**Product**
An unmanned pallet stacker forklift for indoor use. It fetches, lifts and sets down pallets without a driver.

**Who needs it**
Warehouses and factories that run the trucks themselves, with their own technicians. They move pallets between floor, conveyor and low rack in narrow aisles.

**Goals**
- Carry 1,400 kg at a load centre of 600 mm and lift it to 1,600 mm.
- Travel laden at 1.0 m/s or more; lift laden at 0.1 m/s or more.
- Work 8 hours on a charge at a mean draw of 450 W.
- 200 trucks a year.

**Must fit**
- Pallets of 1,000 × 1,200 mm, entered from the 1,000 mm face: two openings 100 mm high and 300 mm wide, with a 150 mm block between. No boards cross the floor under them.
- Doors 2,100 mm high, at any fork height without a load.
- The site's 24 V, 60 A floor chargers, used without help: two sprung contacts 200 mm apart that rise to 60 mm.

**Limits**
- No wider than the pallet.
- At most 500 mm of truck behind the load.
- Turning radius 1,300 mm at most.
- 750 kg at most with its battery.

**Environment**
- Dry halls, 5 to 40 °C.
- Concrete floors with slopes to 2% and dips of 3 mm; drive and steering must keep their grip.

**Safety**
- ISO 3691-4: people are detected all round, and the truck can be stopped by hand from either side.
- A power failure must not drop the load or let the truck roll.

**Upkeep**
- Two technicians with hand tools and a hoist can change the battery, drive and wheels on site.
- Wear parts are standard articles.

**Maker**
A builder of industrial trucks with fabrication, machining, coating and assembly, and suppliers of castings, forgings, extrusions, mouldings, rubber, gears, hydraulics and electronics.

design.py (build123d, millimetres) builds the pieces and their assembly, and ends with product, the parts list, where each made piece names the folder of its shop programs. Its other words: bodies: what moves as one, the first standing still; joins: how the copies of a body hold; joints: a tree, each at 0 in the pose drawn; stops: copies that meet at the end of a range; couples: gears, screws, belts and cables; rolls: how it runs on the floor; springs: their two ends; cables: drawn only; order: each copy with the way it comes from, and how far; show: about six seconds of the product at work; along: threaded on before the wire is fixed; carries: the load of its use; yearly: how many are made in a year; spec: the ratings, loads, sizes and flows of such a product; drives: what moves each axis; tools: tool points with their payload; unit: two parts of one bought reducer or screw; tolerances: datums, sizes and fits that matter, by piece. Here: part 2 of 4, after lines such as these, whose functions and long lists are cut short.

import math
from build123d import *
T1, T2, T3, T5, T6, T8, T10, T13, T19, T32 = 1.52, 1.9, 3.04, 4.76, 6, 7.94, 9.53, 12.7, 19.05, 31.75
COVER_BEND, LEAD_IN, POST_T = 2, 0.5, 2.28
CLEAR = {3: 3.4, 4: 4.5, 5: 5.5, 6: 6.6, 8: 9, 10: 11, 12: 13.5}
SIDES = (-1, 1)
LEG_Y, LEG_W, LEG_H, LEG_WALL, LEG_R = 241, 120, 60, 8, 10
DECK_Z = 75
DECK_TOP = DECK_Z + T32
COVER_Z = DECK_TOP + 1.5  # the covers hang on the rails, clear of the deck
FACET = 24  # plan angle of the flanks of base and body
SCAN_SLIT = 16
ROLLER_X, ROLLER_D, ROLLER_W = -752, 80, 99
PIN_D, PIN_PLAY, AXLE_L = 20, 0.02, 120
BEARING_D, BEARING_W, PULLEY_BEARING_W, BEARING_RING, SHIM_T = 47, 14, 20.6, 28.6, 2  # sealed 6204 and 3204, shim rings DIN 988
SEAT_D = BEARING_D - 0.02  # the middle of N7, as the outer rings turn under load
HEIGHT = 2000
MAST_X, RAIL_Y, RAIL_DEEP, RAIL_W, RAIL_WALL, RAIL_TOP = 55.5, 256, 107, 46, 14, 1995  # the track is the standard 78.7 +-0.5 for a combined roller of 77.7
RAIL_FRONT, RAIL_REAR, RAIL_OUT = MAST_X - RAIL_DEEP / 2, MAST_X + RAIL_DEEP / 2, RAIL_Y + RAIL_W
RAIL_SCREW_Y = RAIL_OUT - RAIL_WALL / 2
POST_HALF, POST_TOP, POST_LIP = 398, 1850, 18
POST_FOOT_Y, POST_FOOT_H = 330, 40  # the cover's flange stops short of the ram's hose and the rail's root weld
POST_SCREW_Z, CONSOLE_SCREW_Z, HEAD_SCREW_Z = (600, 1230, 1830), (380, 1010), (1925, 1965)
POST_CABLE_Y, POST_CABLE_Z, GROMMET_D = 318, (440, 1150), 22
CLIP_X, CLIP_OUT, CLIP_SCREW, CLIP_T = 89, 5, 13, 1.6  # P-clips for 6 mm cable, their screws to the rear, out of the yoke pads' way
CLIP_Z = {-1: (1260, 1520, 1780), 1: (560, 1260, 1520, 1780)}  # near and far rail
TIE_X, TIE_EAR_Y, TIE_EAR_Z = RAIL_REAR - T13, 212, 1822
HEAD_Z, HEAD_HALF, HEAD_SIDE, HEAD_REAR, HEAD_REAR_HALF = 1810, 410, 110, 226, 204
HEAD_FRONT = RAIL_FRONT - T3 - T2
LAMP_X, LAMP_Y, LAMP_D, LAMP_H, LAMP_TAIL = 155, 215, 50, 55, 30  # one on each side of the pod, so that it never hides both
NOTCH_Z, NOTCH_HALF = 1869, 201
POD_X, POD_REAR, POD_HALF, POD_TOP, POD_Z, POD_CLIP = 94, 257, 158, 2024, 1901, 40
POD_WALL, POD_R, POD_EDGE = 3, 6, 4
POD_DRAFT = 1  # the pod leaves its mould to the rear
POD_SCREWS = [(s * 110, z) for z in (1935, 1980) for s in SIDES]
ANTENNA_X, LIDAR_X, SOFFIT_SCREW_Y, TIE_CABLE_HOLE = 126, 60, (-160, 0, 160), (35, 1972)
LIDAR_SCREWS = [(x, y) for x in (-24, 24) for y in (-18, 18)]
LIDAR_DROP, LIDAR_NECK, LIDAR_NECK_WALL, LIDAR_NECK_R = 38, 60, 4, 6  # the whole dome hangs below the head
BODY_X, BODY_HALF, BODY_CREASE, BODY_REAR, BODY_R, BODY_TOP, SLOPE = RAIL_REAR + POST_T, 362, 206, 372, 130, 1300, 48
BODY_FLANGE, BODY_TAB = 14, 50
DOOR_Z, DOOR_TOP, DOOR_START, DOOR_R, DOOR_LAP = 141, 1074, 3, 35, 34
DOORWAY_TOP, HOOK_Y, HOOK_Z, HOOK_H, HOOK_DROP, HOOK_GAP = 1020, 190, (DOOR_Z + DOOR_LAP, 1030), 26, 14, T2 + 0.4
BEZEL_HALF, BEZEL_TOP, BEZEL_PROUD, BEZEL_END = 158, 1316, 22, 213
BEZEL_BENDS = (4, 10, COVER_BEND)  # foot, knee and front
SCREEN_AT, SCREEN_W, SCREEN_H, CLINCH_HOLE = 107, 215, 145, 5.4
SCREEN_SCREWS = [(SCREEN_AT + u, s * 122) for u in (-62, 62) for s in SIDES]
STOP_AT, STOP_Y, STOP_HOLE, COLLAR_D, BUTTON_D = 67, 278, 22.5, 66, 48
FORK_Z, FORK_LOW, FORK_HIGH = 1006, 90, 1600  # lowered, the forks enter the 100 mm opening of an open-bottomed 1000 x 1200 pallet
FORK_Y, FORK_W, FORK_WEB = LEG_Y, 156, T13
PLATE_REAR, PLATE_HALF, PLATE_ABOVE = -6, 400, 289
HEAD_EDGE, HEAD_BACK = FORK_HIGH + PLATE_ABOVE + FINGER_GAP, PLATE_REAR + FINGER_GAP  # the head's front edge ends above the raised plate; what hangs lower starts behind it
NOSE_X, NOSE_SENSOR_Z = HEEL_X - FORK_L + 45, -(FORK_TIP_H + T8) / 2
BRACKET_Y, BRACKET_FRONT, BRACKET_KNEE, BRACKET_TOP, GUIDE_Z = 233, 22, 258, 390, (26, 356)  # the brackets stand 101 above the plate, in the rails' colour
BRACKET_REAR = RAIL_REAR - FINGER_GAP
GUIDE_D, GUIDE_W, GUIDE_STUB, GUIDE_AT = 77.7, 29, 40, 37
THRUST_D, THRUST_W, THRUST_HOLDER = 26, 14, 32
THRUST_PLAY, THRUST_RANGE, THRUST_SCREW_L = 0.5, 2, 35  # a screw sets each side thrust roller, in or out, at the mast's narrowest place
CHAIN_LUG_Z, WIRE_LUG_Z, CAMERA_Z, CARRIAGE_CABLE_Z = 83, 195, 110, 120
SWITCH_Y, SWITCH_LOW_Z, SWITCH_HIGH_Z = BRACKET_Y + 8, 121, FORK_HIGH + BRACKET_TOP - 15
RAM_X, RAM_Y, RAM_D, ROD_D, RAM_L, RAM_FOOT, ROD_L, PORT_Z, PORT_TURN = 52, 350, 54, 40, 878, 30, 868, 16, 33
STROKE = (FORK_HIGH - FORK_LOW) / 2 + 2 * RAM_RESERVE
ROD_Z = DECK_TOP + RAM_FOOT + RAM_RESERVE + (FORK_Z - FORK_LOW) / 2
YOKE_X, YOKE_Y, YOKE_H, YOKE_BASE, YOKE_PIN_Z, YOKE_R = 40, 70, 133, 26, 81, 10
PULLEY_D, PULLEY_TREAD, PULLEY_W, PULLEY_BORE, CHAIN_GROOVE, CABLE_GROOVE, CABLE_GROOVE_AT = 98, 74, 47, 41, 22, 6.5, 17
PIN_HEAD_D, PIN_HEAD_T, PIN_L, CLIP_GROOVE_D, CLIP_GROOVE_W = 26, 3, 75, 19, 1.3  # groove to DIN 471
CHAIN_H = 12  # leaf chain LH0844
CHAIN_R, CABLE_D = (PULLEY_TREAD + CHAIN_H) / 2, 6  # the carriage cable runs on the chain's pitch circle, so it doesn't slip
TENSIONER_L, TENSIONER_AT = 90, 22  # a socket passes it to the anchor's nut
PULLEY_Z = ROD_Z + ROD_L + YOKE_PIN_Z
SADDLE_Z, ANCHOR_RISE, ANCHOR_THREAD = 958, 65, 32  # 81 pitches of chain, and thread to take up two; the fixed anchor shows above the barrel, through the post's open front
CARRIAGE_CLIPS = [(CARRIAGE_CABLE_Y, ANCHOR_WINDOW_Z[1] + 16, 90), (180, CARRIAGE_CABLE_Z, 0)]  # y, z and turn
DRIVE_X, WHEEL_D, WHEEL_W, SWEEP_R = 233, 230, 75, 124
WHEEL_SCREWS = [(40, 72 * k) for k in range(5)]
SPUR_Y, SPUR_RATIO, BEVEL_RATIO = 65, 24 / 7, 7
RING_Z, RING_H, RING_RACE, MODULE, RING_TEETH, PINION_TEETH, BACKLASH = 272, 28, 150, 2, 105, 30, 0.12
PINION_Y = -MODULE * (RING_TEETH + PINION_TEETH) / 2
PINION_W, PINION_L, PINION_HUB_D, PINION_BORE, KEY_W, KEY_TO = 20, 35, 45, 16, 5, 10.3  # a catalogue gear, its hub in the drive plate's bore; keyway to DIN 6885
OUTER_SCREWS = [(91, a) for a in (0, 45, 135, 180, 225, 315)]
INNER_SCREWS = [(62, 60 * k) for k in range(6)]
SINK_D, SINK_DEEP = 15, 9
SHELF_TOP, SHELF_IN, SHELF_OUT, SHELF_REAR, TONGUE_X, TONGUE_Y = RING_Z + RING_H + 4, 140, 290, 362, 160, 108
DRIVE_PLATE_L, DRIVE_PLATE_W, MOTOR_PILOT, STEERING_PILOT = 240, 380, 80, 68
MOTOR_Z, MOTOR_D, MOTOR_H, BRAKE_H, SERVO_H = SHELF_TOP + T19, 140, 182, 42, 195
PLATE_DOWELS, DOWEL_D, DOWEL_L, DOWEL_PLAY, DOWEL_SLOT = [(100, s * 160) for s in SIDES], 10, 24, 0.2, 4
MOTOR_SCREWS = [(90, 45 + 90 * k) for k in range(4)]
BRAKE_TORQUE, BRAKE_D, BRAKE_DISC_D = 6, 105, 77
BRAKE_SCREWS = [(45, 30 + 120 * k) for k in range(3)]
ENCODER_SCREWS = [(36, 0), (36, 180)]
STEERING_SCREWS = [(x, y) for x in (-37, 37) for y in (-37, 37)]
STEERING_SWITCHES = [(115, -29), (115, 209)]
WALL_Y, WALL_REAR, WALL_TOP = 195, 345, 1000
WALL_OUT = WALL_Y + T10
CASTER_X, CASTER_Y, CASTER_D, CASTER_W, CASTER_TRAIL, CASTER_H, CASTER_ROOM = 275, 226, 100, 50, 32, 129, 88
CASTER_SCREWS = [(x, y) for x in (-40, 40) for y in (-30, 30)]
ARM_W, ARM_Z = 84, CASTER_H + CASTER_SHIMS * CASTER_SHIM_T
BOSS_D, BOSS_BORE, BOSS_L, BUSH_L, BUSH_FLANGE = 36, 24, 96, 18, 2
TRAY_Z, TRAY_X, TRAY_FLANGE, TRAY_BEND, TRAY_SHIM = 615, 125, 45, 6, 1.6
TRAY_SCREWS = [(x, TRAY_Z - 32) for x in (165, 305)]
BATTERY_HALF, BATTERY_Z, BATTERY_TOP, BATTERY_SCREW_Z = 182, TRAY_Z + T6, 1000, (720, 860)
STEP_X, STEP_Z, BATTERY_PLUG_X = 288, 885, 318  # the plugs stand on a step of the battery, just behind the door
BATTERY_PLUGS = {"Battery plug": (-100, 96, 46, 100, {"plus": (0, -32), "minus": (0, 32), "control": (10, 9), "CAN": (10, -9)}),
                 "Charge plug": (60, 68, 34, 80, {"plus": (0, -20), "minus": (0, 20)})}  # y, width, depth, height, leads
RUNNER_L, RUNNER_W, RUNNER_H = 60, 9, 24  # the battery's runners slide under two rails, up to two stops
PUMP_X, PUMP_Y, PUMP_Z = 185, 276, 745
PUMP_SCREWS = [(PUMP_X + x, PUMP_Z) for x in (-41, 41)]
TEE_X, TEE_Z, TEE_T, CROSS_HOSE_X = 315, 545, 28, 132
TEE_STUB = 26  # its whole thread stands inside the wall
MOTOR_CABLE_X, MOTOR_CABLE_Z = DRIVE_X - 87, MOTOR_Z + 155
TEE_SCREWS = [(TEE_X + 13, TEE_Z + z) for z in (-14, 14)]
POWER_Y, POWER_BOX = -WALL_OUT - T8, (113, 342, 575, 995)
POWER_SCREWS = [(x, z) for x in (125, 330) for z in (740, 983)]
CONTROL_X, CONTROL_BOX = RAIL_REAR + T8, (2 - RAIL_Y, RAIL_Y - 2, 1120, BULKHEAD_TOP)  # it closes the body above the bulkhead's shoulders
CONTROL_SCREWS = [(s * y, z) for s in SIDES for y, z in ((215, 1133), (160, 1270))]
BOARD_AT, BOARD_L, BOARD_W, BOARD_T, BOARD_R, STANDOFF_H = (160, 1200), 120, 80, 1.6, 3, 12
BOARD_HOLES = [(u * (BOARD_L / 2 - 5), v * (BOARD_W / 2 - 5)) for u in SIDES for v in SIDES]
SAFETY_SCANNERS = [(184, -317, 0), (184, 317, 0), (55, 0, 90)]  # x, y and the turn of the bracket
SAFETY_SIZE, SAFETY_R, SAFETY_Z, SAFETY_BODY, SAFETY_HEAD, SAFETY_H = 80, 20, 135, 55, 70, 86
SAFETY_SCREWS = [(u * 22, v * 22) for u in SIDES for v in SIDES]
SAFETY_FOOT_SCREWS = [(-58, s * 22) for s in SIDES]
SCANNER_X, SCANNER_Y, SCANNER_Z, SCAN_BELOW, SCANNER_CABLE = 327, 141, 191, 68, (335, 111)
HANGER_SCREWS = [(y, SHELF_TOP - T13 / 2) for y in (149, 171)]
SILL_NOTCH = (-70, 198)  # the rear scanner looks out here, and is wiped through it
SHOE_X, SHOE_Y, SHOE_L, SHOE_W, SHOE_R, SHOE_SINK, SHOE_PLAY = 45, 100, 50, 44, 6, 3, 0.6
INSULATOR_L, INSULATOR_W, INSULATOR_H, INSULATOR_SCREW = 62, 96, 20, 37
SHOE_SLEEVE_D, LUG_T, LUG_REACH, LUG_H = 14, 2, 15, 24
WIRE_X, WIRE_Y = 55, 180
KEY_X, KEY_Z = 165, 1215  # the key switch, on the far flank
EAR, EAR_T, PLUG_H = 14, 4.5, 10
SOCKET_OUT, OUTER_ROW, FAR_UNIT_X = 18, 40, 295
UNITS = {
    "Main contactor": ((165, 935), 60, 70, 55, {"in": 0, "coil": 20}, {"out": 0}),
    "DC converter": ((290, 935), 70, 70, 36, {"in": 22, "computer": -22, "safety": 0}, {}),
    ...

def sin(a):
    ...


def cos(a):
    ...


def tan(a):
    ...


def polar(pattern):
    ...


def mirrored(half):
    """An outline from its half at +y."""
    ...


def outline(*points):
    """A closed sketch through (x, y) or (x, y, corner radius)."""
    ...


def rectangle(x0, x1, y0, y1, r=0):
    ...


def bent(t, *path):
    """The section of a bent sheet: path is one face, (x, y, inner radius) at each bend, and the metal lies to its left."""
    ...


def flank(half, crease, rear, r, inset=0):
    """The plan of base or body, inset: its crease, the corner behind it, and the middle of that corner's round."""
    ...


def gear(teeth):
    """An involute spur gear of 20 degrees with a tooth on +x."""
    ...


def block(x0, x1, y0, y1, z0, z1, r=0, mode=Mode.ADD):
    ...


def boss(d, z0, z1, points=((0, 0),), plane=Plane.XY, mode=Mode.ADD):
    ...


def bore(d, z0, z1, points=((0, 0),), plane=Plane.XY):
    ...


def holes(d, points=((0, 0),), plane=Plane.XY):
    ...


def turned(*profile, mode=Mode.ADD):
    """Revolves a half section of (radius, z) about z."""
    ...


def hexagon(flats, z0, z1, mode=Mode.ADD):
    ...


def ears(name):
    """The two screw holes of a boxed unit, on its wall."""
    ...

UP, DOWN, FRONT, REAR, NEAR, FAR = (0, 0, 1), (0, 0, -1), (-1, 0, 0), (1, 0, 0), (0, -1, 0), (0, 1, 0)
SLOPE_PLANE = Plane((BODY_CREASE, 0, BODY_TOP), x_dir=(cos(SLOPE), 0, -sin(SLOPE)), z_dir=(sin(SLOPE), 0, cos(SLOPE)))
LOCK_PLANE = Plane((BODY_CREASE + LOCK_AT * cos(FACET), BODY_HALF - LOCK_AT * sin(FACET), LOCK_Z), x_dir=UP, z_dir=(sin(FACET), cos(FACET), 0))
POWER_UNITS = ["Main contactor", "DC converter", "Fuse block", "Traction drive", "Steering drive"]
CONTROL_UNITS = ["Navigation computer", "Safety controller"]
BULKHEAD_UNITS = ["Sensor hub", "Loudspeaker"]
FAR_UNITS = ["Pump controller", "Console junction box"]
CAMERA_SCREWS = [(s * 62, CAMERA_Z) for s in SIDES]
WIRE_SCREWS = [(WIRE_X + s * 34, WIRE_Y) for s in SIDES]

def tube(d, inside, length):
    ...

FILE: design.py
def make_scanner_bracket():
    back, foot = -SAFETY_SIZE / 2 - 2, DECK_TOP - SAFETY_Z
    with BuildPart() as bracket:
        extrude(Plane.XZ * bent(T3, (back - 24, foot), (back, foot, T3), (back, 0, T3), (32, 0)), 32, both=True)
        holes(CLEAR[5], SAFETY_SCREWS + SAFETY_FOOT_SCREWS)
        holes(GROMMET_D)
    return bracket.part


def make_scanner_hanger():  # holds the rear scanner from the far shelf's edge
    back, top = SHELF_REAR - SCANNER_X + T5, SHELF_TOP + 4 - SCANNER_Z
    with BuildPart() as hanger:
        extrude(Plane.XZ.offset(-40) * bent(T5, (-32, 0), (back, 0, TRAY_BEND), (back, top)), 72)
        holes(CLEAR[5], SAFETY_SCREWS)
        holes(GROMMET_D)
        holes(CLEAR[5], [(y - SCANNER_Y, z - SCANNER_Z) for y, z in HANGER_SCREWS], Plane.YZ)
    return hanger.part


def make_power_plate():  # spreads the drives' heat into the frame
    with BuildPart() as plate:
        block(*POWER_BOX, 0, T8, 6)
        holes(CLEAR[5], POWER_SCREWS)
        holes(5, [p for name in POWER_UNITS for p in ears(name)])
    return plate.part


def make_control_plate():
    with BuildPart() as plate:
        block(*CONTROL_BOX, 0, T8, 6)
        holes(CLEAR[5], CONTROL_SCREWS)
        holes(5, [p for name in CONTROL_UNITS for p in ears(name)])
        holes(3, [(BOARD_AT[0] + u, BOARD_AT[1] + v) for u, v in BOARD_HOLES])
    return plate.part


def make_io_board():
    with BuildPart() as board:
        block(-BOARD_L / 2, BOARD_L / 2, -BOARD_W / 2, BOARD_W / 2, 0, BOARD_T, BOARD_R)
        holes(3.2, BOARD_HOLES)
    return board.part


def make_shoe_insulator():
    with BuildPart() as insulator:
        block(-INSULATOR_L / 2, INSULATOR_L / 2, -INSULATOR_W / 2, INSULATOR_W / 2, 0, INSULATOR_H)
        with BuildSketch(Plane.XY.offset(INSULATOR_H)):
            RectangleRounded(SHOE_L + SHOE_PLAY, SHOE_W + SHOE_PLAY, SHOE_R)
        extrude(amount=-SHOE_SINK, mode=Mode.SUBTRACT)
        holes(SHOE_SLEEVE_D + 0.5)
        with Locations(*[(0, s * INSULATOR_SCREW, INSULATOR_H) for s in SIDES]):
            CounterBoreHole(CLEAR[8] / 2, 5.5, SINK_DEEP)
    return insulator.part


def make_charging_shoe():
    with BuildPart() as shoe:
        block(-SHOE_L / 2, SHOE_L / 2, -SHOE_W / 2, SHOE_W / 2, 0, T8, SHOE_R)
        with Locations((0, 0, T8)):
            CounterSinkHole(CLEAR[8] / 2, 9, counter_sink_angle=90)
    return shoe.part


def make_shoe_sleeve():  # takes the current and the screw's pull past the plastic
    return tube(SHOE_SLEEVE_D, CLEAR[8], INSULATOR_H - SHOE_SINK)


# ---------------------------------------------------------------- Covers

def make_far_post_cover():
    front = RAIL_FRONT - POST_T
    with BuildPart() as cover:  # the chain lug runs in the open front
        section = bent(POST_T, (BODY_X, RAIL_Y + 1), (BODY_X, POST_HALF, COVER_BEND), (front, POST_HALF, COVER_BEND), (front, POST_HALF - POST_LIP))
        extrude(Plane.XY.offset(COVER_Z) * section, POST_TOP - COVER_Z)
        holes(CLEAR[6], [(RAIL_SCREW_Y, z) for z in POST_SCREW_Z + CONSOLE_SCREW_Z], Plane.YZ)
        holes(GROMMET_D, [(POST_CABLE_Y, z) for z in POST_CABLE_Z], Plane.YZ)
        extrude(Plane.YZ.offset(RAIL_REAR) * rectangle(0, POST_FOOT_Y, DECK_Z, DECK_TOP + POST_FOOT_H, 10), POST_T, mode=Mode.SUBTRACT)
    return cover.part


def make_near_post_cover():
    with BuildPart() as cover:
        add(make_far_post_cover())
        mirror(about=Plane.XZ, mode=Mode.REPLACE)
    return cover.part


def make_head_top():
    plan = outline(*mirrored([(HEAD_FRONT - 1, HEAD_HALF), (HEAD_SIDE, HEAD_HALF, COVER_BEND + T2), (HEAD_REAR, HEAD_REAR_HALF, COVER_BEND + T2)]))
    with BuildPart() as top:
        extrude(Plane.XZ * bent(T2, (HEAD_REAR, HEIGHT), (HEAD_FRONT, HEIGHT, COVER_BEND), (HEAD_FRONT, HEAD_EDGE)), HEAD_HALF, both=True)
        extrude(plan, HEIGHT, mode=Mode.INTERSECT)
        holes(CLEAR[6], [(s * RAIL_SCREW_Y, z) for s in SIDES for z in HEAD_SCREW_Z], Plane.YZ)
        holes(12.5, [(ANTENNA_X, 0)], Plane.XY.offset(HEIGHT))
        holes(STOP_HOLE, [(LAMP_X, s * LAMP_Y) for s in SIDES], Plane.XY.offset(HEIGHT))
    return top.part


def make_head_wall():
    front = HEAD_FRONT + T2
    with BuildPart() as wall:
        section = bent(T2, *mirrored([(front, HEAD_HALF), (HEAD_SIDE, HEAD_HALF, COVER_BEND), (HEAD_REAR, HEAD_REAR_HALF, COVER_BEND)]))
        extrude(Plane.XY.offset(HEAD_Z) * section, HEIGHT - T2 - HEAD_Z)
        fillet(wall.edges().filter_by(Axis.Y).group_by(Axis.Z)[-1].group_by(Axis.X)[0], COVER_BEND + 0.2)
        block(HEAD_SIDE, HEAD_REAR, -NOTCH_HALF, NOTCH_HALF, HEAD_Z, NOTCH_Z, mode=Mode.SUBTRACT)
        block(HEAD_FRONT - 1, HEAD_BACK, -HEAD_HALF - 1, HEAD_HALF + 1, HEAD_Z - 1, HEAD_EDGE, mode=Mode.SUBTRACT)
        holes(CLEAR[4], POD_SCREWS, Plane.YZ)
    return wall.part


def make_head_pad():
    with BuildPart() as pad:
        block(-15, 15, HEAD_EDGE + 1, HEAD_SCREW_Z[1] + 15, 0, T3, 3)
        holes(CLEAR[6], [(0, z) for z in HEAD_SCREW_Z])
    return pad.part


def make_soffit():
    rear, behind_post, tip = HEAD_REAR - T2 - 2, BODY_X + 3, HEAD_HALF - 16
    half = [(tip, HEAD_Z), (NOTCH_HALF, HEAD_Z, COVER_BEND), (NOTCH_HALF, NOTCH_Z, COVER_BEND)]
    root = NOTCH_HALF + T2 + COVER_BEND
    with BuildPart() as soffit:
        extrude(Plane.YZ * bent(T2, *[(-y, *rest) for y, *rest in half], *half[::-1]), rear)
        extrude(outline(*mirrored([(HEAD_BACK, root), (behind_post, root), (behind_post, tip, 1.5), (rear, root + 1)])), HEIGHT, mode=Mode.INTERSECT)
        extrude(Plane.XZ * rectangle(-20, behind_post, HEAD_Z - 20, HEAD_Z + 8), HEAD_HALF, both=True, mode=Mode.SUBTRACT)
        for s in SIDES:  # in front of the flanges' reliefs the cheeks run straight down
            block(HEAD_BACK, behind_post - 2.5, s * NOTCH_HALF, s * (NOTCH_HALF + T2), HEAD_Z, HEAD_Z + 8)
        top = Plane.XY.offset(NOTCH_Z)
        holes(CLEAR[6], [(TIE_X + T13 / 2, y) for y in SOFFIT_SCREW_Y], top)
        holes(CLEAR[3], [(LIDAR_X + x, y) for x, y in LIDAR_SCREWS], top)
        holes(GROMMET_D, [(LIDAR_X, 0)], top)
    return soffit.part


def make_lidar_neck():
    with BuildPart() as neck:
        with BuildSketch():
            RectangleRounded(LIDAR_NECK, LIDAR_NECK, LIDAR_NECK_R)
            offset(amount=-LIDAR_NECK_WALL, mode=Mode.SUBTRACT)
        extrude(amount=LIDAR_DROP)
    return neck.part


def pod_body(wall):
    """The pod as a solid, inset by wall; it tapers to the rear by its draft."""
    inset = wall - (POD_REAR - POD_X) / 2 * tan(POD_DRAFT)
    half, top, low = POD_HALF - inset, POD_TOP - inset, POD_Z + inset
    clip = POD_CLIP - inset * (1 - tan(22.5))
    with BuildPart() as body:
        section = outline((-half, top, POD_R - wall), (-half, low + clip, POD_R - wall), (clip - half, low, POD_R - wall),
                          (half - clip, low, POD_R - wall), (half, low + clip, POD_R - wall), (half, top, POD_R - wall))
        extrude(Plane.YZ.offset(POD_X) * section, POD_REAR - POD_X - wall, taper=POD_DRAFT)
        fillet(body.faces().sort_by(Axis.X)[-1].edges(), POD_EDGE - wall / 1.2)
    return body.part


def head_profile():
    """What the head takes out of the pod."""
    return Plane.XZ * outline((0, HEAD_Z), (HEAD_REAR + 0.3, HEAD_Z), (HEAD_REAR + 0.3, HEIGHT), (0, HEIGHT + HEAD_REAR * tan(0.6)))


def make_pod():  # the antenna's radome
    with BuildPart() as pod:
        add(pod_body(0))
        add(pod_body(POD_WALL), mode=Mode.SUBTRACT)
        extrude(head_profile(), HEAD_HALF, both=True, mode=Mode.SUBTRACT)
        floor = POD_REAR - POD_WALL
        with BuildSketch(Plane.YZ.offset(floor)), Locations(*POD_SCREWS):  # bosses
            Circle(5)
        extrude(amount=HEAD_REAR - floor, taper=0.6)
        fillet([e for e in pod.edges().filter_by(GeomType.CIRCLE) if e.is_closed and abs(e.arc_center.X - floor) < 0.01], 0.8)
        with BuildSketch(Plane.YZ.offset(HEAD_REAR)), Locations(*POD_SCREWS):
            Circle(2.5)
        extrude(amount=floor - HEAD_REAR, taper=0.6, mode=Mode.SUBTRACT)
        bore(5, HEAD_REAR, HEAD_REAR + 9, POD_SCREWS, Plane.YZ)
    return pod.part


def make_pod_cap():
    inset = POD_WALL - ((POD_REAR - POD_X) / 2 - POD_WALL) * tan(POD_DRAFT) + 0.03
    half, top, r = POD_HALF - inset, POD_TOP - inset, POD_R - POD_WALL
    with BuildPart() as cap:
        extrude(outline((-half, HEIGHT), (half, HEIGHT), (half, top, r), (-half, top, r)), POD_WALL)
    return cap.part


def body_path(inset, start):
    """The far half of the body's plan, for mirrored: from start, a length along the flank, to the corner behind it."""
    (x, y), corner, _ = flank(BODY_HALF, BODY_CREASE, BODY_REAR, BODY_R, inset)
    return [(x + start * cos(FACET), y - start * sin(FACET)), corner]


def under_console(x):
    return BODY_TOP - max(T2, T2 / cos(SLOPE) + (x - BODY_CREASE) * tan(SLOPE))


def make_console_wall():
    crease, corner, (x, y) = flank(BODY_HALF, BODY_CREASE, BODY_REAR, BODY_R)
    tab = RAIL_SCREW_Y - 12
    stations = [(BODY_X - 5, BODY_HALF, 90, 0), (BODY_CREASE - 6, BODY_HALF, 90, 0), (crease[0] + 2 * cos(FACET), crease[1] - 2 * sin(FACET), 90 - FACET, 0.8)]
    stations += [(x + BODY_R * cos(a), y + BODY_R * sin(a), a, 0.3) for a in range(90 - FACET, -1, -6)]
    stations = [(u, -v, -a, gap) for u, v, a, gap in stations] + stations[::-1]
    with BuildPart() as wall:
        section = bent(T2, *mirrored([(BODY_X, tab), (BODY_X, BODY_HALF, COVER_BEND), (*crease, COVER_BEND), (*corner, BODY_R - T2)]))
        extrude(Plane.XY.offset(COVER_Z) * section, BODY_TOP - T2 - COVER_Z)
        # The top edge follows the console's slope and is square to the sheet all round.
        loft([Plane((u, v, under_console(u) - gap), x_dir=(cos(a), sin(a), 0), z_dir=(sin(a), -cos(a), 0)) * rectangle(-2.5, 1, 0, 250) for u, v, a, gap in stations], ruled=True, mode=Mode.SUBTRACT)
        with BuildSketch(Plane.YZ.offset(BODY_X)):  # a narrow flange with four tabs
            add(rectangle(BODY_FLANGE - BODY_HALF, BODY_HALF - BODY_FLANGE, 0, HEIGHT))
            for z in CONSOLE_SCREW_Z:
                add(rectangle(-BODY_HALF, BODY_HALF, z - BODY_TAB / 2, z + BODY_TAB / 2), mode=Mode.SUBTRACT)
        extrude(amount=T2, mode=Mode.SUBTRACT)
        block(BODY_X, BODY_X + T2 + COVER_BEND + 1, -BODY_HALF, BODY_HALF, 0, SAFETY_Z + 15, mode=Mode.SUBTRACT)  # the flange passes over the scanners
        bore(STOP_HOLE, -BODY_HALF, T2 - BODY_HALF, [(KEY_X, KEY_Z)], Plane.XZ)
        bore(CLEAR[6], BODY_X, BODY_X + T2, [(s * RAIL_SCREW_Y, z) for s in SIDES for z in CONSOLE_SCREW_Z], Plane.YZ)
        u, v = body_path(0, DOOR_START + DOOR_LAP)[0]  # the doorway
        doorway = outline(*mirrored([(u - 20 * sin(FACET), v - 20 * cos(FACET)), (u + 20 * sin(FACET), v + 20 * cos(FACET)), (2 * BODY_REAR, v)]))
        extrude(doorway, DOORWAY_TOP, mode=Mode.SUBTRACT)
        for s in SIDES:  # slots for the door's upper hooks
            extrude(Plane.YZ.offset(BODY_REAR) * rectangle(s * HOOK_Y - 4, s * HOOK_Y + 4, HOOK_Z[1] - 0.5, HOOK_Z[1] + HOOK_H + HOOK_DROP + 3, 2.5), T2, both=True, mode=Mode.SUBTRACT)
        bore(CLINCH_HOLE, -T2, 0, plane=LOCK_PLANE)
    return wall.part


def make_door_sill():  # rolled by itself, welded in and ground flush
    start, corner = body_path(0, DOOR_START + DOOR_LAP)
    with BuildPart() as sill:
        extrude(Plane.XY.offset(COVER_Z) * bent(T2, *mirrored([start, (*corner, BODY_R - T2)])), DOOR_Z + DOOR_LAP - COVER_Z)
        extrude(Plane.YZ.offset(BODY_REAR) * rectangle(*SILL_NOTCH, DECK_Z, SCANNER_Z - SCAN_BELOW + SCAN_SLIT / 2, 5), -T2, mode=Mode.SUBTRACT)
    return sill.part


def make_console_top():
    crease, _, (x, y) = flank(BODY_HALF, BODY_CREASE, BODY_REAR, BODY_R)
    on_slope = lambda u, v: ((u - BODY_CREASE + T2 * sin(SLOPE)) / cos(SLOPE), v)
    round_ = [on_slope(x + BODY_R * cos(a), y + BODY_R * sin(a)) for a in range(90 - FACET, -1, -11)]
    end = round_[-1][0]
    with BuildPart() as top:
        extrude(Plane.XZ * bent(T2, (BODY_CREASE + end * cos(SLOPE), BODY_TOP - end * sin(SLOPE)), (BODY_CREASE, BODY_TOP, COVER_BEND), (BODY_X, BODY_TOP)), BODY_HALF, both=True)
        with BuildSketch(SLOPE_PLANE):
            with BuildLine():
                for k in range(0, len(round_) - 1, 2):
                    ThreePointArc(*round_[k:k + 3])
                Polyline(round_[-1], (end + 5, y), (end + 5, BODY_HALF + 5), (on_slope(*crease)[0], BODY_HALF + 5), on_slope(*crease), round_[0])
            make_face()
            mirror(about=Plane.XZ)
            with Locations((SCREEN_AT, 0)):
                RectangleRounded(SCREEN_H + 3, SCREEN_W + 3, 2)
            with Locations(*[(STOP_AT, s * STOP_Y) for s in SIDES]):  # IEC 60947-5-1, 22 mm
                Circle(STOP_HOLE / 2)
            with Locations(*SCREEN_SCREWS):
                Circle(CLINCH_HOLE / 2)
        extrude(amount=-2 * T2, mode=Mode.SUBTRACT)
    return top.part


def bezel_path():
    """The bezel's outer face, from its foot on the slope up and over to the front."""
    point = lambda along, out: (BODY_CREASE + along * cos(SLOPE) + out * sin(SLOPE), BODY_TOP - along * sin(SLOPE) + out * cos(SLOPE))
    knee = (BODY_TOP + BEZEL_PROUD * cos(SLOPE) - BEZEL_TOP) / sin(SLOPE)
    return [point(BEZEL_END, 0), point(BEZEL_END, BEZEL_PROUD), point(knee, BEZEL_PROUD), (BODY_X, BEZEL_TOP), (BODY_X, BODY_TOP)]


def make_bezel():
    first, *corners, last = bezel_path()
    with BuildPart() as bezel:
        extrude(Plane.XZ * bent(T2, first, *[(*p, r) for p, r in zip(corners, BEZEL_BENDS)], last), BEZEL_HALF - T2, both=True)
        with BuildSketch(SLOPE_PLANE), Locations((SCREEN_AT, 0)):
            RectangleRounded(SCREEN_H + 1, SCREEN_W + 1, 1)
        extrude(amount=BEZEL_PROUD + 1, mode=Mode.SUBTRACT)
    return bezel.part


def make_bezel_cheek():
    first, *corners, last = bezel_path()
    with BuildPart() as cheek:
        extrude(outline(first, *[(*p, r + T2) for p, r in zip(corners, BEZEL_BENDS)], last, (BODY_CREASE, BODY_TOP, COVER_BEND + T2)), T2)
    return cheek.part


def make_door():
    start, corner = body_path(-T1, DOOR_START)
    with BuildPart() as door:
        extrude(Plane.XY.offset(DOOR_Z) * bent(T1, *mirrored([start, (*corner, BODY_R)])), DOOR_TOP - DOOR_Z)
        fillet([e for e in door.edges() if abs(e.length - T1) < 0.01], DOOR_R)
        bore(CLEAR[4], 0, T1, plane=LOCK_PLANE)
    return door.part


def make_door_hook():  # its ramp draws the door against the wall
    with BuildPart() as hook:
        extrude(outline((0, 0), (0, HOOK_H), (-12, HOOK_H, 3), (-12, -HOOK_DROP, 2), (-5, -HOOK_DROP, 2), (-HOOK_GAP, -4), (-HOOK_GAP, 0)), T5)
    return hook.part


# ---------------------------------------------------------------- Standard parts

HEADS = {3: (5.5, 2.5), 4: (7, 3), 5: (8.5, 4), 6: (10, 5), 8: (13, 6), 10: (16, 8), 12: (18, 10)}  # ISO 4762: head, key


def cap_screw(m, length):
    with BuildPart() as screw:
        boss(m, -length, 0)
        boss(HEADS[m][0], 0, m)
        hexagon(HEADS[m][1], m / 2, m, Mode.SUBTRACT)
    return screw.part


def button_screw(m, length):
    d, high, key = {4: (7.6, 2.2, 2.5), 5: (9.5, 2.75, 3), 6: (10.5, 3.3, 4)}[m]
    with BuildPart() as screw:
        turned((0, -length), (m / 2, -length), (m / 2, 0), (d / 2, 0), (d / 2, 0.3 * high), (0.45 * m, high), (0, high))
        hexagon(key, high / 3, high, Mode.SUBTRACT)
    return screw.part


def sunk_screw(m, length):
    with BuildPart() as screw:
        turned((0, -length), (m / 2, -length), (m / 2, -0.62 * m), (1.12 * m, 0), (0, 0))
        hexagon({4: 2.5, 8: 5, 10: 6}[m], -0.375 * m, 0, Mode.SUBTRACT)
    return screw.part


def set_screw(m, length):
    with BuildPart() as screw:
        boss(m, -length, 0)
        hexagon(m / 2, -3, 0, Mode.SUBTRACT)
    return screw.part


def make_dowel():
    with BuildPart() as dowel:
        boss(DOWEL_D, 0, DOWEL_L)
        chamfer(dowel.edges().filter_by(GeomType.CIRCLE), LEAD_IN)
    return dowel.part


def nut(m, flats, high):
    with BuildPart() as piece:
        hexagon(flats, 0, high)
        holes(m)
    return piece.part


def make_insert():
    with BuildPart() as insert:
        boss(5, -8, 0)
        holes(4)
    return insert.part


def make_clinch_nut():
    with BuildPart() as clinch:
        boss(7.9, 0, 2)
        boss(CLINCH_HOLE, -0.9, 0)
        holes(4)
    return clinch.part


def make_insulator_sleeve():
    grip = INSULATOR_H - SINK_DEEP
    with BuildPart() as sleeve:
        boss(CLEAR[8] - 0.2, 0, grip)
        boss(10.8, grip, grip + 1)
        holes(6.3)
    return sleeve.part


def make_standoff():
    with BuildPart() as standoff:
        hexagon(5.5, 0, STANDOFF_H)
        boss(3, -6, 0)
        bore(3, STANDOFF_H - 8, STANDOFF_H)
    return standoff.part


def make_cable_clip():  # its ring lies along x, its screw toward +y
    with BuildPart() as clip:
        boss(2 * CLIP_OUT - 0.2, -5, 5, [(0, CLIP_OUT)], Plane.YZ)
        block(-5, 5, 0, CLIP_SCREW + 5, 0, CLIP_T)
        bore(6.1, -5, 5, [(0, CLIP_OUT)], Plane.YZ)
        holes(5.3, [(0, CLIP_SCREW)])
    return clip.part


def rubber_bush(hole):
    r = hole / 2
    with BuildPart() as bush:
        turned((r - 3, -T10, 1), (r + 0.15, -T10, 1), (r + 0.15, 0), (r + 2.5, 0), (r + 2.5, 2, 0.8), (r - 3, 2, 1))
    return bush.part


def make_cable_lug():
    with BuildPart() as lug:
        block(-9, LUG_REACH + 4.5, -9, 9, 0, LUG_T, 6)
        boss(9, LUG_T, LUG_H, [(LUG_REACH, 0)])
        holes(8.4)
    return lug.part


def make_circlip():
    with BuildPart() as clip:
        add(tube(25, CLIP_GROOVE_D, 1.2))
        block(0, 15, -1, 1, 0, 1.2, mode=Mode.SUBTRACT)
    return clip.part

def make_bush():
    with BuildPart() as bush:
        turned((PIN_D / 2 + 0.02, BUSH_FLANGE), (14, BUSH_FLANGE), (14, 0), (BOSS_BORE / 2 + 0.02, 0), (BOSS_BORE / 2 + 0.02, 0.5 - BUSH_L),
               (BOSS_BORE / 2 - 0.5, -BUSH_L), (PIN_D / 2 + 0.02, -BUSH_L))
    return bush.part


def make_grommet():
    r = GROMMET_D / 2
    with BuildPart() as grommet:
        turned((r - 4, -2, 1), (r + 1.2, -2, 1), (r + 1.2, 0), (r, 0), (r, POST_T), (r + 3, POST_T), (r + 3, POST_T + 2, 1), (r - 4, POST_T + 2, 1))
    return grommet.part


# ---------------------------------------------------------------- Bought units

def tyre(d, inside, width, edge):
    with BuildPart() as wheel:
        turned((inside / 2, -width / 2), (d / 2, -width / 2, edge), (d / 2, width / 2, edge), (inside / 2, width / 2))
    return wheel.part


def make_load_roller():
    with BuildPart() as roller:
        add(tyre(ROLLER_D, PULLEY_BORE, ROLLER_W, 2))
        bore(SEAT_D, ROLLER_W / 2 - BEARING_W, ROLLER_W / 2)
        bore(SEAT_D, -ROLLER_W / 2, BEARING_W - ROLLER_W / 2)
    return roller.part


def make_caster_plate():
    with BuildPart() as plate:
        block(-50, 50, -42, 42, -8, 0, 8)
        turned((0, -8), (36, -8), (36, -12), (10, -12), (10, -20), (14, -20), (14, -24), (0, -24))
        holes(CLEAR[8], CASTER_SCREWS)
    return plate.part


def make_caster_fork():
    axle = (CASTER_TRAIL, CASTER_D / 2 - CASTER_H)
    with BuildPart() as fork:
        extrude(Plane.XZ * outline((-24, -15), (24, -15), (axle[0] + 16, axle[1] - 14, 12), (axle[0] - 12, axle[1] - 14, 12)), CASTER_W / 2 + 5, both=True)
        block(-60, 60, -CASTER_W / 2 - 0.5, CASTER_W / 2 + 0.5, -CASTER_H, -19.95, mode=Mode.SUBTRACT)
        boss(70, -19.95, -12.05)
        bore(20.05, -20, -12)
        boss(15, -CASTER_W / 2 - 8, CASTER_W / 2 + 8, [axle], Plane.XZ)
    return fork.part


GUIDE_IN, GUIDE_OUT, GUIDE_CAP_D = GUIDE_AT - GUIDE_W / 2 - 0.1, GUIDE_AT + GUIDE_W / 2 + 0.1, 38
THRUST_SEAT = GUIDE_IN + 0.5 + THRUST_RANGE


def make_guide_stub():
    with BuildPart() as stub:  # its end is bevelled for the weld
        turned((0, 0), (GUIDE_STUB / 2 - 5, 0), (GUIDE_STUB / 2 - 0.01, 5), (GUIDE_STUB / 2 - 0.01, T19), (28, T19), (28, GUIDE_IN), (25, GUIDE_IN), (25, GUIDE_OUT), (0, GUIDE_OUT))
        bore(GUIDE_CAP_D + 0.04, THRUST_SEAT - THRUST_RANGE, GUIDE_OUT)
        holes(10)
    return stub.part


def make_guide_cap():  # keeps the roller on, and is screwed back on after welding and coating
    with BuildPart() as cap:
        boss(GUIDE_CAP_D, GUIDE_IN + 1, GUIDE_OUT)
        boss(56, GUIDE_OUT, GUIDE_OUT + 1)
        holes(THRUST_HOLDER + 0.04)
    return cap.part


def make_thrust_roller():  # in its holder, which slides in the cap and bears on the setting screw
    with BuildPart() as roller:
        boss(THRUST_HOLDER, THRUST_SEAT, GUIDE_OUT - 1)
        boss(THRUST_D, -THRUST_W / 2, THRUST_W / 2, [(0, RAIL_OUT - RAIL_WALL - THRUST_PLAY - THRUST_D / 2 - BRACKET_Y)], Plane.YZ)
    return roller.part


def make_ram_barrel():
    with BuildPart() as barrel:
        turned((0, 0), (RAM_D / 2, 0), (RAM_D / 2, RAM_L - 2), (RAM_D / 2 - 2, RAM_L), (ROD_D / 2 + 0.03, RAM_L), (ROD_D / 2 + 0.03, RAM_L - 40),
               (RAM_D / 2 - 5, RAM_L - 40), (RAM_D / 2 - 5, RAM_FOOT), (0, RAM_FOOT))
        bore(10, 0, 22)
        bore(14, 12, RAM_D, [(0, PORT_Z)], Plane.YZ)
        bore(5, PORT_Z, RAM_FOOT, [(13, 0)])
    return barrel.part


def make_ram_rod():
    collar = RAM_L - 40 - RAM_FOOT - STROKE
    with BuildPart() as rod:
        turned((0, 0), (RAM_D / 2 - 5.03, 0), (RAM_D / 2 - 5.03, collar), (ROD_D / 2, collar), (ROD_D / 2, ROD_L), (8, ROD_L), (8, ROD_L + 24), (0, ROD_L + 24))
    return rod.part


def make_hose_fitting():
    with BuildPart() as fitting:
        boss(14, -11, 0)
        hexagon(19, 0, 8)
        boss(16, 8, 20)
        holes(6)
    return fitting.part


def make_chain_anchor():
    with BuildPart() as anchor:
        boss(12, -T19 - 20, ANCHOR_THREAD)
        block(-CHAIN_H / 2, CHAIN_H / 2, -12, 12, ANCHOR_THREAD, ANCHOR_RISE)
        boss(5, -14, 14, [(0, ANCHOR_RISE - 8)], Plane.XZ)
    return anchor.part


def make_cable_tensioner():  # its sprung grip keeps the carriage cable on the pulley, and gives as the chains wear
    with BuildPart() as tensioner:
        boss(10, -12, 0)
        boss(12, 0, TENSIONER_L - 10)
        hexagon(10, TENSIONER_L - 10, TENSIONER_L)
        holes(CABLE_D + 0.5)
    return tensioner.part


PUMP_PORT, PRESSURE_PORT, PUMP_TERMINAL, VALVE_X, VALVE_Y = (-50, -14), (-50, 16), (-20, -10), 76, {"lowering": -12, "holding": 26}


def make_pump_block():  # gear pump, relief and check valves; the lowering and holding valves lie in series
    with BuildPart() as manifold:
        block(-55, 55, WALL_OUT - PUMP_Y, 50, -35, 35, 4)
        for y in VALVE_Y.values():
            boss(32, 55, 95, [(y, -16)], Plane.YZ)
            block(VALVE_X - 8, VALVE_X + 8, y - 8, y + 8, -6, 8)
        boss(16, 55, 75, [PUMP_PORT], Plane.YZ)
        bore(10, 43, 55, [PRESSURE_PORT], Plane.YZ)
        bore(10, PUMP_Y - WALL_OUT - 20, PUMP_Y - WALL_OUT, [(x - PUMP_X, 0) for x, _ in PUMP_SCREWS], Plane.XZ)
    return manifold.part


def make_pressure_switch():  # the empty carriage gives 12 bar, slack chains 1
    with BuildPart() as switch:
        boss(10, -9, 0)
        hexagon(19, 0, 20)
        boss(14, 20, 40)
    return switch.part


def make_pump_motor():
    with BuildPart() as motor:
        turned((0, 35), (50, 35), (50, 45), (57, 45), (57, 230, 8), (0, 230))
        boss(24, 230, 240, [PUMP_TERMINAL])
    return motor.part


def make_oil_tank():  # holds 4 litres, of which a full lift draws 1.9
    with BuildPart() as tank:
        extrude(Plane.XY.offset(-280) * outline((-59, -65, 12), (105, -65, 12), (105, -30, 6), (137, -30, 12), (137, 18, 20), (40, 65, 30), (-59, 65, 12)), 232)
        boss(100, -48, -35)
        boss(28, -48, -30, [(118, -6)])  # filler and breather
    return tank.part


def make_hose_tee():  # it lies on the wall at z = TEE_T; one port passes through the wall, one looks up and one down
    with BuildPart() as tee:
        block(-15, 21, -22, 22, 0, TEE_T, 2)
        boss(16, TEE_T, TEE_T + TEE_STUB)
        boss(16, -37, 37, [(-4, TEE_T / 2)], Plane.XZ)
        bore(8, -37, 37, [(-4, TEE_T / 2)], Plane.XZ)
        bore(8, TEE_T / 2, TEE_T + TEE_STUB)
        holes(CLEAR[5], [(x - TEE_X, z - TEE_Z) for x, z in TEE_SCREWS])
    return tee.part


AXLE_Z, CROWN_R, SPUR_Z = WHEEL_D / 2, 70, 245
WHEEL_PLANE = Plane((0, 0, AXLE_Z), x_dir=REAR, z_dir=FAR)


def make_gearbox_housing():
    with BuildPart() as housing:
        boss(200, SPUR_Z - 9, RING_Z)
        boss(RING_RACE - 0.03, RING_Z, RING_Z + 3)  # centres the slewing ring
        boss(112, SPUR_Z - 9, RING_Z, [(0, SPUR_Y)])
        block(-45, 45, 42, 92, AXLE_Z, SPUR_Z - 9, 12)
        for d, y0, y1 in ((90, 26, 42), (160, 42, 82), (104, 82, 100)):
            boss(d, y0, y1, plane=WHEEL_PLANE)
        bore(148, 47, 77, plane=WHEEL_PLANE)
        bore(40.05, 26, 93, plane=WHEEL_PLANE)
        bore(103, SPUR_Z - 0.1, SPUR_Z + 20.1, [(0, SPUR_Y)])
        bore(20.05, AXLE_Z + 40, SPUR_Z, [(0, SPUR_Y)])
        bore(32.05, SPUR_Z - 0.1, RING_Z + 3)
        bore(40.1, SPUR_Z + 20.9, SPUR_Z + 24.1)
        bore(8, RING_Z - 16, RING_Z, polar(OUTER_SCREWS))
    return housing.part


def make_gearbox_input():
    with BuildPart() as shaft:
        boss(2 * SPUR_Y / (1 + SPUR_RATIO) - 0.3, SPUR_Z, SPUR_Z + 21)
        boss(40, SPUR_Z + 21, SPUR_Z + 24)
        boss(32, SPUR_Z + 21, MOTOR_Z - 8)
        bore(19, RING_Z + 10, MOTOR_Z)
        block(0, 12.3, -3, 3, RING_Z + 10, MOTOR_Z, mode=Mode.SUBTRACT)
    return shaft.part


def make_gearbox_layshaft():
    r, top = SPUR_Y * SPUR_RATIO / (1 + SPUR_RATIO) - 0.15, AXLE_Z + CROWN_R
    with BuildPart() as shaft:
        turned((0, top - 21), (7, top - 21), (10, top), (10, SPUR_Z), (r, SPUR_Z), (r, SPUR_Z + 20), (0, SPUR_Z + 20))
    return shaft.part


def make_gearbox_output():
    with BuildPart() as shaft:
        turned((0, 0), (25, 0), (25, 12), (55, 12), (55, 25.9), (20, 25.9), (20, 47.1), (CROWN_R, 47.1), (CROWN_R, SPUR_Y - 10.3),
               (CROWN_R - 21, SPUR_Y - 7.3), (20, SPUR_Y - 7.3), (20, 92), (0, 92))
        bore(10, 12, 26, polar(WHEEL_SCREWS))
    return shaft.part


def make_wheel_hub():
    rim = WHEEL_D / 2 - 20
    with BuildPart() as hub:
        turned((25.03, 0), (rim - 10, 0, 6), (rim - 10, -WHEEL_W / 2), (rim, -WHEEL_W / 2), (rim, WHEEL_W / 2), (rim - 10, WHEEL_W / 2), (rim - 10, 12, 6), (25.03, 12))
        holes(CLEAR[10], polar(WHEEL_SCREWS))
    return hub.part


def make_slewing_gear():
    r = RING_RACE / 2
    with BuildPart() as ring:
        extrude(gear(RING_TEETH), RING_H)
        turned((0, 0), (r, 0), (r, 11), (r + 5, 16), (r, 21), (r, RING_H), (0, RING_H), mode=Mode.SUBTRACT)
        with Locations((0, 0, RING_H)), Locations(*polar([(radius, a + 90) for radius, a in OUTER_SCREWS])):
            CounterBoreHole(CLEAR[8] / 2, SINK_D / 2, SINK_DEEP)
    return ring.part


def make_slewing_race():
    r, top, pilot = RING_RACE / 2 - 0.03, SHELF_TOP - RING_Z, (MOTOR_PILOT - 0.03) / 2
    with BuildPart() as race:  # its spigot shares the motor's bore in the drive plate
        turned((32, 4), (r, 4), (r, 11), (r + 5, 16), (r, 21), (r, top), (pilot, top), (pilot, top + 5), (pilot - 1, top + 6), (32, top + 6))
        bore(8, top - 20, top, polar(INNER_SCREWS))
    return race.part


def make_traction_stator():
    with BuildPart() as stator:
        block(-75, 75, -75, 75, 0, 12, 10)
        boss(MOTOR_PILOT - 0.03, -4, 0)
        boss(MOTOR_D, 12, MOTOR_H)
        for z in range(30, 120, 12):
            turned((MOTOR_D / 2 - 5, z), (MOTOR_D, z), (MOTOR_D, z + 6), (MOTOR_D / 2 - 5, z + 6), mode=Mode.SUBTRACT)
        block(-104, -60, -35, 35, 132, MOTOR_H - 4, 4)
        boss(22, 35, 35 + PLUG_H, [(MOTOR_CABLE_X - DRIVE_X, MOTOR_CABLE_Z - MOTOR_Z)], Plane.XZ)
        bore(76, 45, 135)
        holes(19.05)
        holes(CLEAR[8], polar(MOTOR_SCREWS))
        bore(5, MOTOR_H - 14, MOTOR_H, polar(BRAKE_SCREWS))
    return stator.part


def make_traction_rotor():
    with BuildPart() as rotor:
        boss(18.98, -38, MOTOR_H + BRAKE_H + 12)
        boss(75, 45.1, 134.9)
        block(0, 12, -2.99, 2.99, -36, -10)  # key to DIN 6885
        block(7.5, 10, -10, 10, MOTOR_H + 0.5, MOTOR_H + BRAKE_H + 12, mode=Mode.SUBTRACT)
    return rotor.part


def make_brake_body():
    with BuildPart() as brake:
        boss(BRAKE_D, 0, BRAKE_H)
        bore(BRAKE_DISC_D + 2, 4, 12.2)
        holes(24)
        holes(CLEAR[5], polar(BRAKE_SCREWS))
        boss(12, -BRAKE_D / 2 - PLUG_H, 5 - BRAKE_D / 2, [(0, 28)], Plane.YZ)
        bore(4, BRAKE_H - 10, BRAKE_H, polar(ENCODER_SCREWS))
    return brake.part


def make_brake_disc():
    with BuildPart() as disc:
        add(tube(BRAKE_DISC_D, 19, 8))
        block(7.52, 12, -7, 7, 0, 8)
    return disc.part


def make_motor_encoder():
    with BuildPart() as encoder:
        block(-43, 43, -12, 12, 0, 3, 6)
        boss(56, 0, 24)
        bore(20, 0, 14)
        holes(CLEAR[4], polar(ENCODER_SCREWS))
        boss(12, -34, 34, [(-18, 12)], Plane.XZ)  # one output for the drive, one for the safety controller
    return encoder.part


def make_steering_motor():
    with BuildPart() as motor:
        block(-45, 45, -45, 45, 0, 8, 6)
        boss(STEERING_PILOT - 0.03, -10, 0)
        boss(62, 8, 78)
        block(-30, 30, -30, 30, 78, SERVO_H - 30, 8)
        boss(58, SERVO_H - 30, SERVO_H)
        boss(14, 25, 40, [(0, 140)], Plane.YZ)
        boss(14, -40, 40, [(0, 180)], Plane.YZ)
        bore(22.05, -10, 20)
        bore(40, 20, 30.1)
        holes(CLEAR[6], STEERING_SCREWS)
    return motor.part


PINION_Z = RING_Z + (RING_H - PINION_W) / 2


def make_steering_shaft():
    with BuildPart() as shaft:
        turned((0, 0.5), (PINION_BORE / 2 - 0.01, 0.5), (PINION_BORE / 2 - 0.01, PINION_L), (11, PINION_L), (11, MOTOR_Z - PINION_Z + 20.05),
               (19, MOTOR_Z - PINION_Z + 20.05), (19, MOTOR_Z - PINION_Z + 30), (0, MOTOR_Z - PINION_Z + 30))
        block(0, KEY_TO - 0.3, 0.01 - KEY_W / 2, KEY_W / 2 - 0.01, 2, PINION_L - 5)
        bore(6, 0, 18)
    return shaft.part


def make_battery():
    high, step, middle = BATTERY_TOP - BATTERY_Z, STEP_Z - BATTERY_Z, (TRAY_X + WALL_REAR) / 2
    with BuildPart() as battery:
        block(TRAY_X, WALL_REAR, -BATTERY_HALF, BATTERY_HALF, 0, step, 6)
        block(TRAY_X, STEP_X, -BATTERY_HALF, BATTERY_HALF, step, high, 6)
        block(TRAY_X, TRAY_X + RUNNER_L, -BATTERY_HALF - RUNNER_W, BATTERY_HALF + RUNNER_W, 0, RUNNER_H, 1)
        extrude(Plane.YZ.offset(WALL_REAR) * rectangle(-WALL_OUT - 3, WALL_OUT + 3, 80, step - 5, 6), 3)
        holes(CLEAR[5], [(s * (WALL_Y + T10 / 2), z - BATTERY_Z) for s in SIDES for z in BATTERY_SCREW_Z], Plane.YZ)
        for s in SIDES:
            block(WALL_REAR - 22, WALL_REAR + 3, s * 40, s * 160, 130, 210, mode=Mode.SUBTRACT)  # a handle over a recess
            block(WALL_REAR, WALL_REAR + 20, s * 30, s * 170, 164, 176, 5)
            block(WALL_REAR, WALL_REAR + 10, s * 40, s * 160, 164, 176, mode=Mode.SUBTRACT)
            block(middle - 35, middle + 35, s * 110, s * 170, high - 30, high, 6, Mode.SUBTRACT)  # a lifting eye in a pocket
            block(middle - 22, middle + 22, s * 137, s * 143, high - 30, high + 12)
            bore(24, -s * 140 - 3, -s * 140 + 3, [(middle, high - 10)], Plane.XZ)
        for y, width, depth, _, _ in BATTERY_PLUGS.values():
            block(BATTERY_PLUG_X - depth / 2 + 4, BATTERY_PLUG_X + depth / 2 - 4, y - width / 2 + 4, y + width / 2 - 4, step - 25, step, 4, Mode.SUBTRACT)
    return battery.part


def battery_plug(name):  # DIN 43589
    _, width, depth, high, leads = BATTERY_PLUGS[name]
    with BuildPart() as plug:
        block(4 - depth / 2, depth / 2 - 4, 4 - width / 2, width / 2 - 4, -24, 0, 4)
        block(-depth / 2, depth / 2, -width / 2, width / 2, 0, high, 5)
        block(0, 46, -width / 2, width / 2, high - 24, high - 12, 5)  # its handle
        block(depth / 2, 39, 7 - width / 2, width / 2 - 7, high - 24, high - 12, mode=Mode.SUBTRACT)
        boss(16, high, high + PLUG_H, list(leads.values()))
    return plug.part


def sockets(name):
    """Each socket of a boxed unit: its place along the unit, above (1) or below (-1), and its height off the wall."""
    rows = [(label, way, place if isinstance(place, tuple) else (place, SOCKET_OUT)) for row, way in zip(UNITS[name][4:], (1, -1)) for label, place in row.items()]
    return {label: (u, way, out) for label, way, (u, out) in rows}


def boxed_unit(name):
    w, h, depth = UNITS[name][1:4]
    with BuildPart() as unit:
        block(-w / 2 - EAR, w / 2 + EAR, -h / 2, h / 2, 0, EAR_T, 3)
        block(-w / 2, w / 2, -h / 2, h / 2, 0, depth, 3)
        if name.endswith(("drive", "computer", "converter", "Pump controller")):  # cooling fins
            for k in range(1, int(w / 10)):
                block(10 * k - w / 2 - 2.5, 10 * k - w / 2 + 2.5, -h, h, depth - 8, depth, mode=Mode.SUBTRACT)
        for u, way, out in sockets(name).values():
            boss(14, *sorted((-way * h / 2, -way * (h / 2 + PLUG_H))), [(u, out)], Plane.XZ)
        holes(CLEAR[5], [(s * (w + EAR) / 2, 0) for s in SIDES])
    return unit.part


def make_safety_scanner():
    half = SAFETY_SIZE / 2
    with BuildPart() as scanner:
        block(-half, half, -half, half, -SAFETY_BODY, 0, SAFETY_R)
        turned((0, -SAFETY_BODY), (SAFETY_HEAD / 2 - 5, -SAFETY_BODY), (SAFETY_HEAD / 2, 4 - SAFETY_H), (SAFETY_HEAD / 2, -SAFETY_H, 2), (0, -SAFETY_H))
        boss(14, 0, PLUG_H)
        bore(5, -10, 0, SAFETY_SCREWS)
    return scanner.part


def make_lidar():
    with BuildPart() as lidar:
        block(-32, 32, -32, 32, -22, 0, 6)
        turned((0, -22), (27, -22), (27, -54, 18), (0, -54))
        boss(12, 0, 12)
        bore(3, -8, 0, LIDAR_SCREWS)
    return lidar.part


def make_camera():
    with BuildPart() as camera:
        block(-70, 70, -14, 14, 0, EAR_T, 3)
        block(-52, 52, -16, 16, 0, 26, 10)
        boss(16, -4, 0, [(-25, 0), (25, 0)])
        holes(CLEAR[5], [(u, 0) for u, _ in CAMERA_SCREWS])
        boss(12, 16, 16 + PLUG_H, [(-30, SOCKET_OUT)], Plane.XZ)
    return camera.part


def make_sensor():  # M12 x 1 barrel, its face at z = 0
    with BuildPart() as sensor:
        boss(12, 0, 58)
        boss(9, 58, 66)
    return sensor.part


def make_wire_encoder():
    with BuildPart() as encoder:
        block(-41, 41, -22, 22, 0, EAR_T, 3)
        block(-27, 27, -22, 22, 0, 62, 4)
        boss(8, 62, 72)
        boss(12, 22, 22 + PLUG_H, [(15, 48)], Plane.XZ)
        holes(CLEAR[5], [(x - WIRE_X, 0) for x, _ in WIRE_SCREWS])
    return encoder.part


def make_antenna():
    with BuildPart() as antenna:
        turned((0, -14), (6, -14), (6, 0), (25, 0), (24, 15, 6), (0, 15))
    return antenna.part


def make_signal_lamp():
    with BuildPart() as lamp:
        turned((0, -LAMP_TAIL), (6, -LAMP_TAIL), (6, -20), (11, -20), (11, 0), (LAMP_D / 2, 0), (LAMP_D / 2, LAMP_H, 10), (0, LAMP_H))
    return lamp.part


def make_touch_screen():
    with BuildPart() as screen:
        block(-SCREEN_H / 2, SCREEN_H / 2, -SCREEN_W / 2, SCREEN_W / 2, -T2, BEZEL_PROUD, 1)
        block(-82, 82, -131, 131, -T2 - 2, -T2, 5)
        block(-65, 65, -100, 100, -22, -T2, 5)
        boss(14, -22 - PLUG_H, -22, [(40, 0)])
        holes(CLEAR[4], [(u - SCREEN_AT, v) for u, v in SCREEN_SCREWS])
    return screen.part


def make_stop_collar():
    with BuildPart() as collar:
        turned((STOP_HOLE / 2, 0), (COLLAR_D / 2, 0), (COLLAR_D / 2, 8, 3), (STOP_HOLE / 2, 8))
    return collar.part


def make_stop_button():
    with BuildPart() as button:
        turned((0, -56), (6, -56), (6, -48), (10, -48), (10, -16), (11, -16), (11, 8), (15, 8), (15, 13), (BUTTON_D / 2, 13), (BUTTON_D / 2, 23, 3), (0, 24))
    return button.part


def make_key_switch():
    with BuildPart() as switch:
        turned((0, -56), (6, -56), (6, -48), (10, -48), (10, -16), (11, -16), (11, 0), (15, 0), (14, 8, 2), (0, 8))
        block(-1, 1, -4, 4, 2, 8, mode=Mode.SUBTRACT)
    return switch.part


# ---------------------------------------------------------------- Where each copy stands; near copies come first

def at(x, y, z, way=UP):
    return Plane((x, y, z), x_dir=REAR if abs(way[0]) < 0.5 else FAR, z_dir=way).location


def across(x, z=0):
    """A plate drawn in y and z, from x rearward."""
    return Pos(x, 0, z) * Plane.YZ.location


def along(y, t, x=0, z=0):
    """A plate drawn in x and z, with its middle at y."""
    return Pos(x, y + t / 2, z) * Plane.XZ.location


def level(side, t, x, y, z):
    """A plate drawn for the far side, turned over for the near one."""
    return Pos(x, y, z) if side > 0 else Pos(x, -y, z + t) * Rot(180, 0, 0)


def on(plane, points, z=0):
    return [plane * Pos(u, v, z) for u, v in points]


def facing_pair(x, y, z, half):
    return [at(x, y + s * half, z, (0, s, 0)) for s in SIDES]


AXIS, DRIVE_PLATE, ROTOR, BRAKE = Pos(DRIVE_X, 0, 0), Pos(DRIVE_X, 0, SHELF_TOP), Pos(DRIVE_X, 0, MOTOR_Z), Pos(DRIVE_X, 0, MOTOR_Z + MOTOR_H)
WHEEL, SERVO, PINION = AXIS * WHEEL_PLANE.location, Pos(DRIVE_X, PINION_Y, MOTOR_Z), Pos(DRIVE_X, PINION_Y, PINION_Z)
POWER_WALL, CONTROL_WALL, BULKHEAD_REAR = along(POWER_Y, 0), across(CONTROL_X), across(RAIL_REAR)
CARRIAGE_REAR, SLOPED = across(PLATE_REAR, FORK_Z), SLOPE_PLANE.location
FAR_WALL = Plane((2 * FAR_UNIT_X, WALL_OUT, 0), x_dir=FRONT, z_dir=FAR).location
UNIT_WALLS = {**dict.fromkeys(POWER_UNITS, POWER_WALL), **dict.fromkeys(CONTROL_UNITS, CONTROL_WALL), **dict.fromkeys(FAR_UNITS, FAR_WALL),
              **dict.fromkeys(BULKHEAD_UNITS + ["Radio router"], BULKHEAD_REAR), "Carriage junction box": CARRIAGE_REAR}
BOARD = CONTROL_WALL * Pos(*BOARD_AT, STANDOFF_H)
REAR_SCANNER = Pos(SCANNER_X, SCANNER_Y, SCANNER_Z)
SAFETY_PLACES = [Pos(x, y, SAFETY_Z) * Rot(0, 0, a) for x, y, a in SAFETY_SCANNERS]
YOKES = [Pos(RAM_X, s * RAM_Y, ROD_Z + ROD_L) * Rot(0, 0, 90 - 90 * s) for s in SIDES]
PADS = [yoke * along(-YOKE_Y / 2, 0) for yoke in YOKES]
PUMP, KEY = Pos(PUMP_X, PUMP_Y, PUMP_Z), at(KEY_X, BODY_HALF, KEY_Z, FAR)
RAMS = [Pos(RAM_X, s * RAM_Y, DECK_TOP) * Rot(0, 0, -s * PORT_TURN) for s in SIDES]
GUIDES = [at(MAST_X, s * BRACKET_Y, FORK_Z + z, (0, s, 0)) for s in SIDES for z in GUIDE_Z]
ANCHORS = [Pos(RAM_X + CHAIN_R, s * RAM_Y, SADDLE_Z + T19) for s in SIDES] + [Pos(RAM_X - CHAIN_R, s * RAM_Y, FORK_Z + CHAIN_LUG_Z + T19) for s in SIDES]
CASTERS = [Pos(CASTER_X, s * CASTER_Y, CASTER_H) for s in SIDES]
ARMS = [Pos(CASTER_X, s * CASTER_Y, ARM_Z) for s in SIDES]
SHOES = [at(SHOE_X, s * SHOE_Y, DECK_Z, DOWN) for s in SIDES]
STOPS = on(SLOPED, [(STOP_AT, s * STOP_Y) for s in SIDES])
CLIPS = [Plane((CLIP_X, s * RAIL_OUT, z), x_dir=(0, 0, s), z_dir=(0, s, 0)).location for s in SIDES for z in CLIP_Z[s]]
CLIPS += [CARRIAGE_REAR * Pos(y, z, 0) * Rot(0, 0, a) for y, z, a in CARRIAGE_CLIPS]
TRAY_FIXINGS = [at(x, s * WALL_Y, z, (0, -s, 0)) for s in SIDES for x, z in TRAY_SCREWS]
LIFT_SWITCHES = [at(BRACKET_REAR + 2, SWITCH_Y, z, REAR) for z in (SWITCH_LOW_Z, SWITCH_HIGH_Z)]
TURN_SWITCHES = on(AXIS, polar(STEERING_SWITCHES), RING_Z + 2.5)
FORK_SENSORS = [at(NOSE_X - 12, s * FORK_Y, FORK_Z + NOSE_SENSOR_Z, REAR) for s in SIDES]
OVER = Rot(180, 0, 0)


def roller_pairs(half):
    return [p for s in SIDES for p in facing_pair(ROLLER_X, s * LEG_Y, ROLLER_D / 2, half)]


def pulley_pairs(half):
    return [p for s in SIDES for p in facing_pair(RAM_X, s * RAM_Y, PULLEY_Z, half)]


def unit_screws(*names):
    return [p for name in names for p in on(UNIT_WALLS[name], ears(name), EAR_T)]


PLACES = {
    "Deck": [Pos(0, 0, DECK_Z)],
    "Leg": [Pos(0, s * LEG_Y, DECK_Z - LEG_H / 2) for s in SIDES],
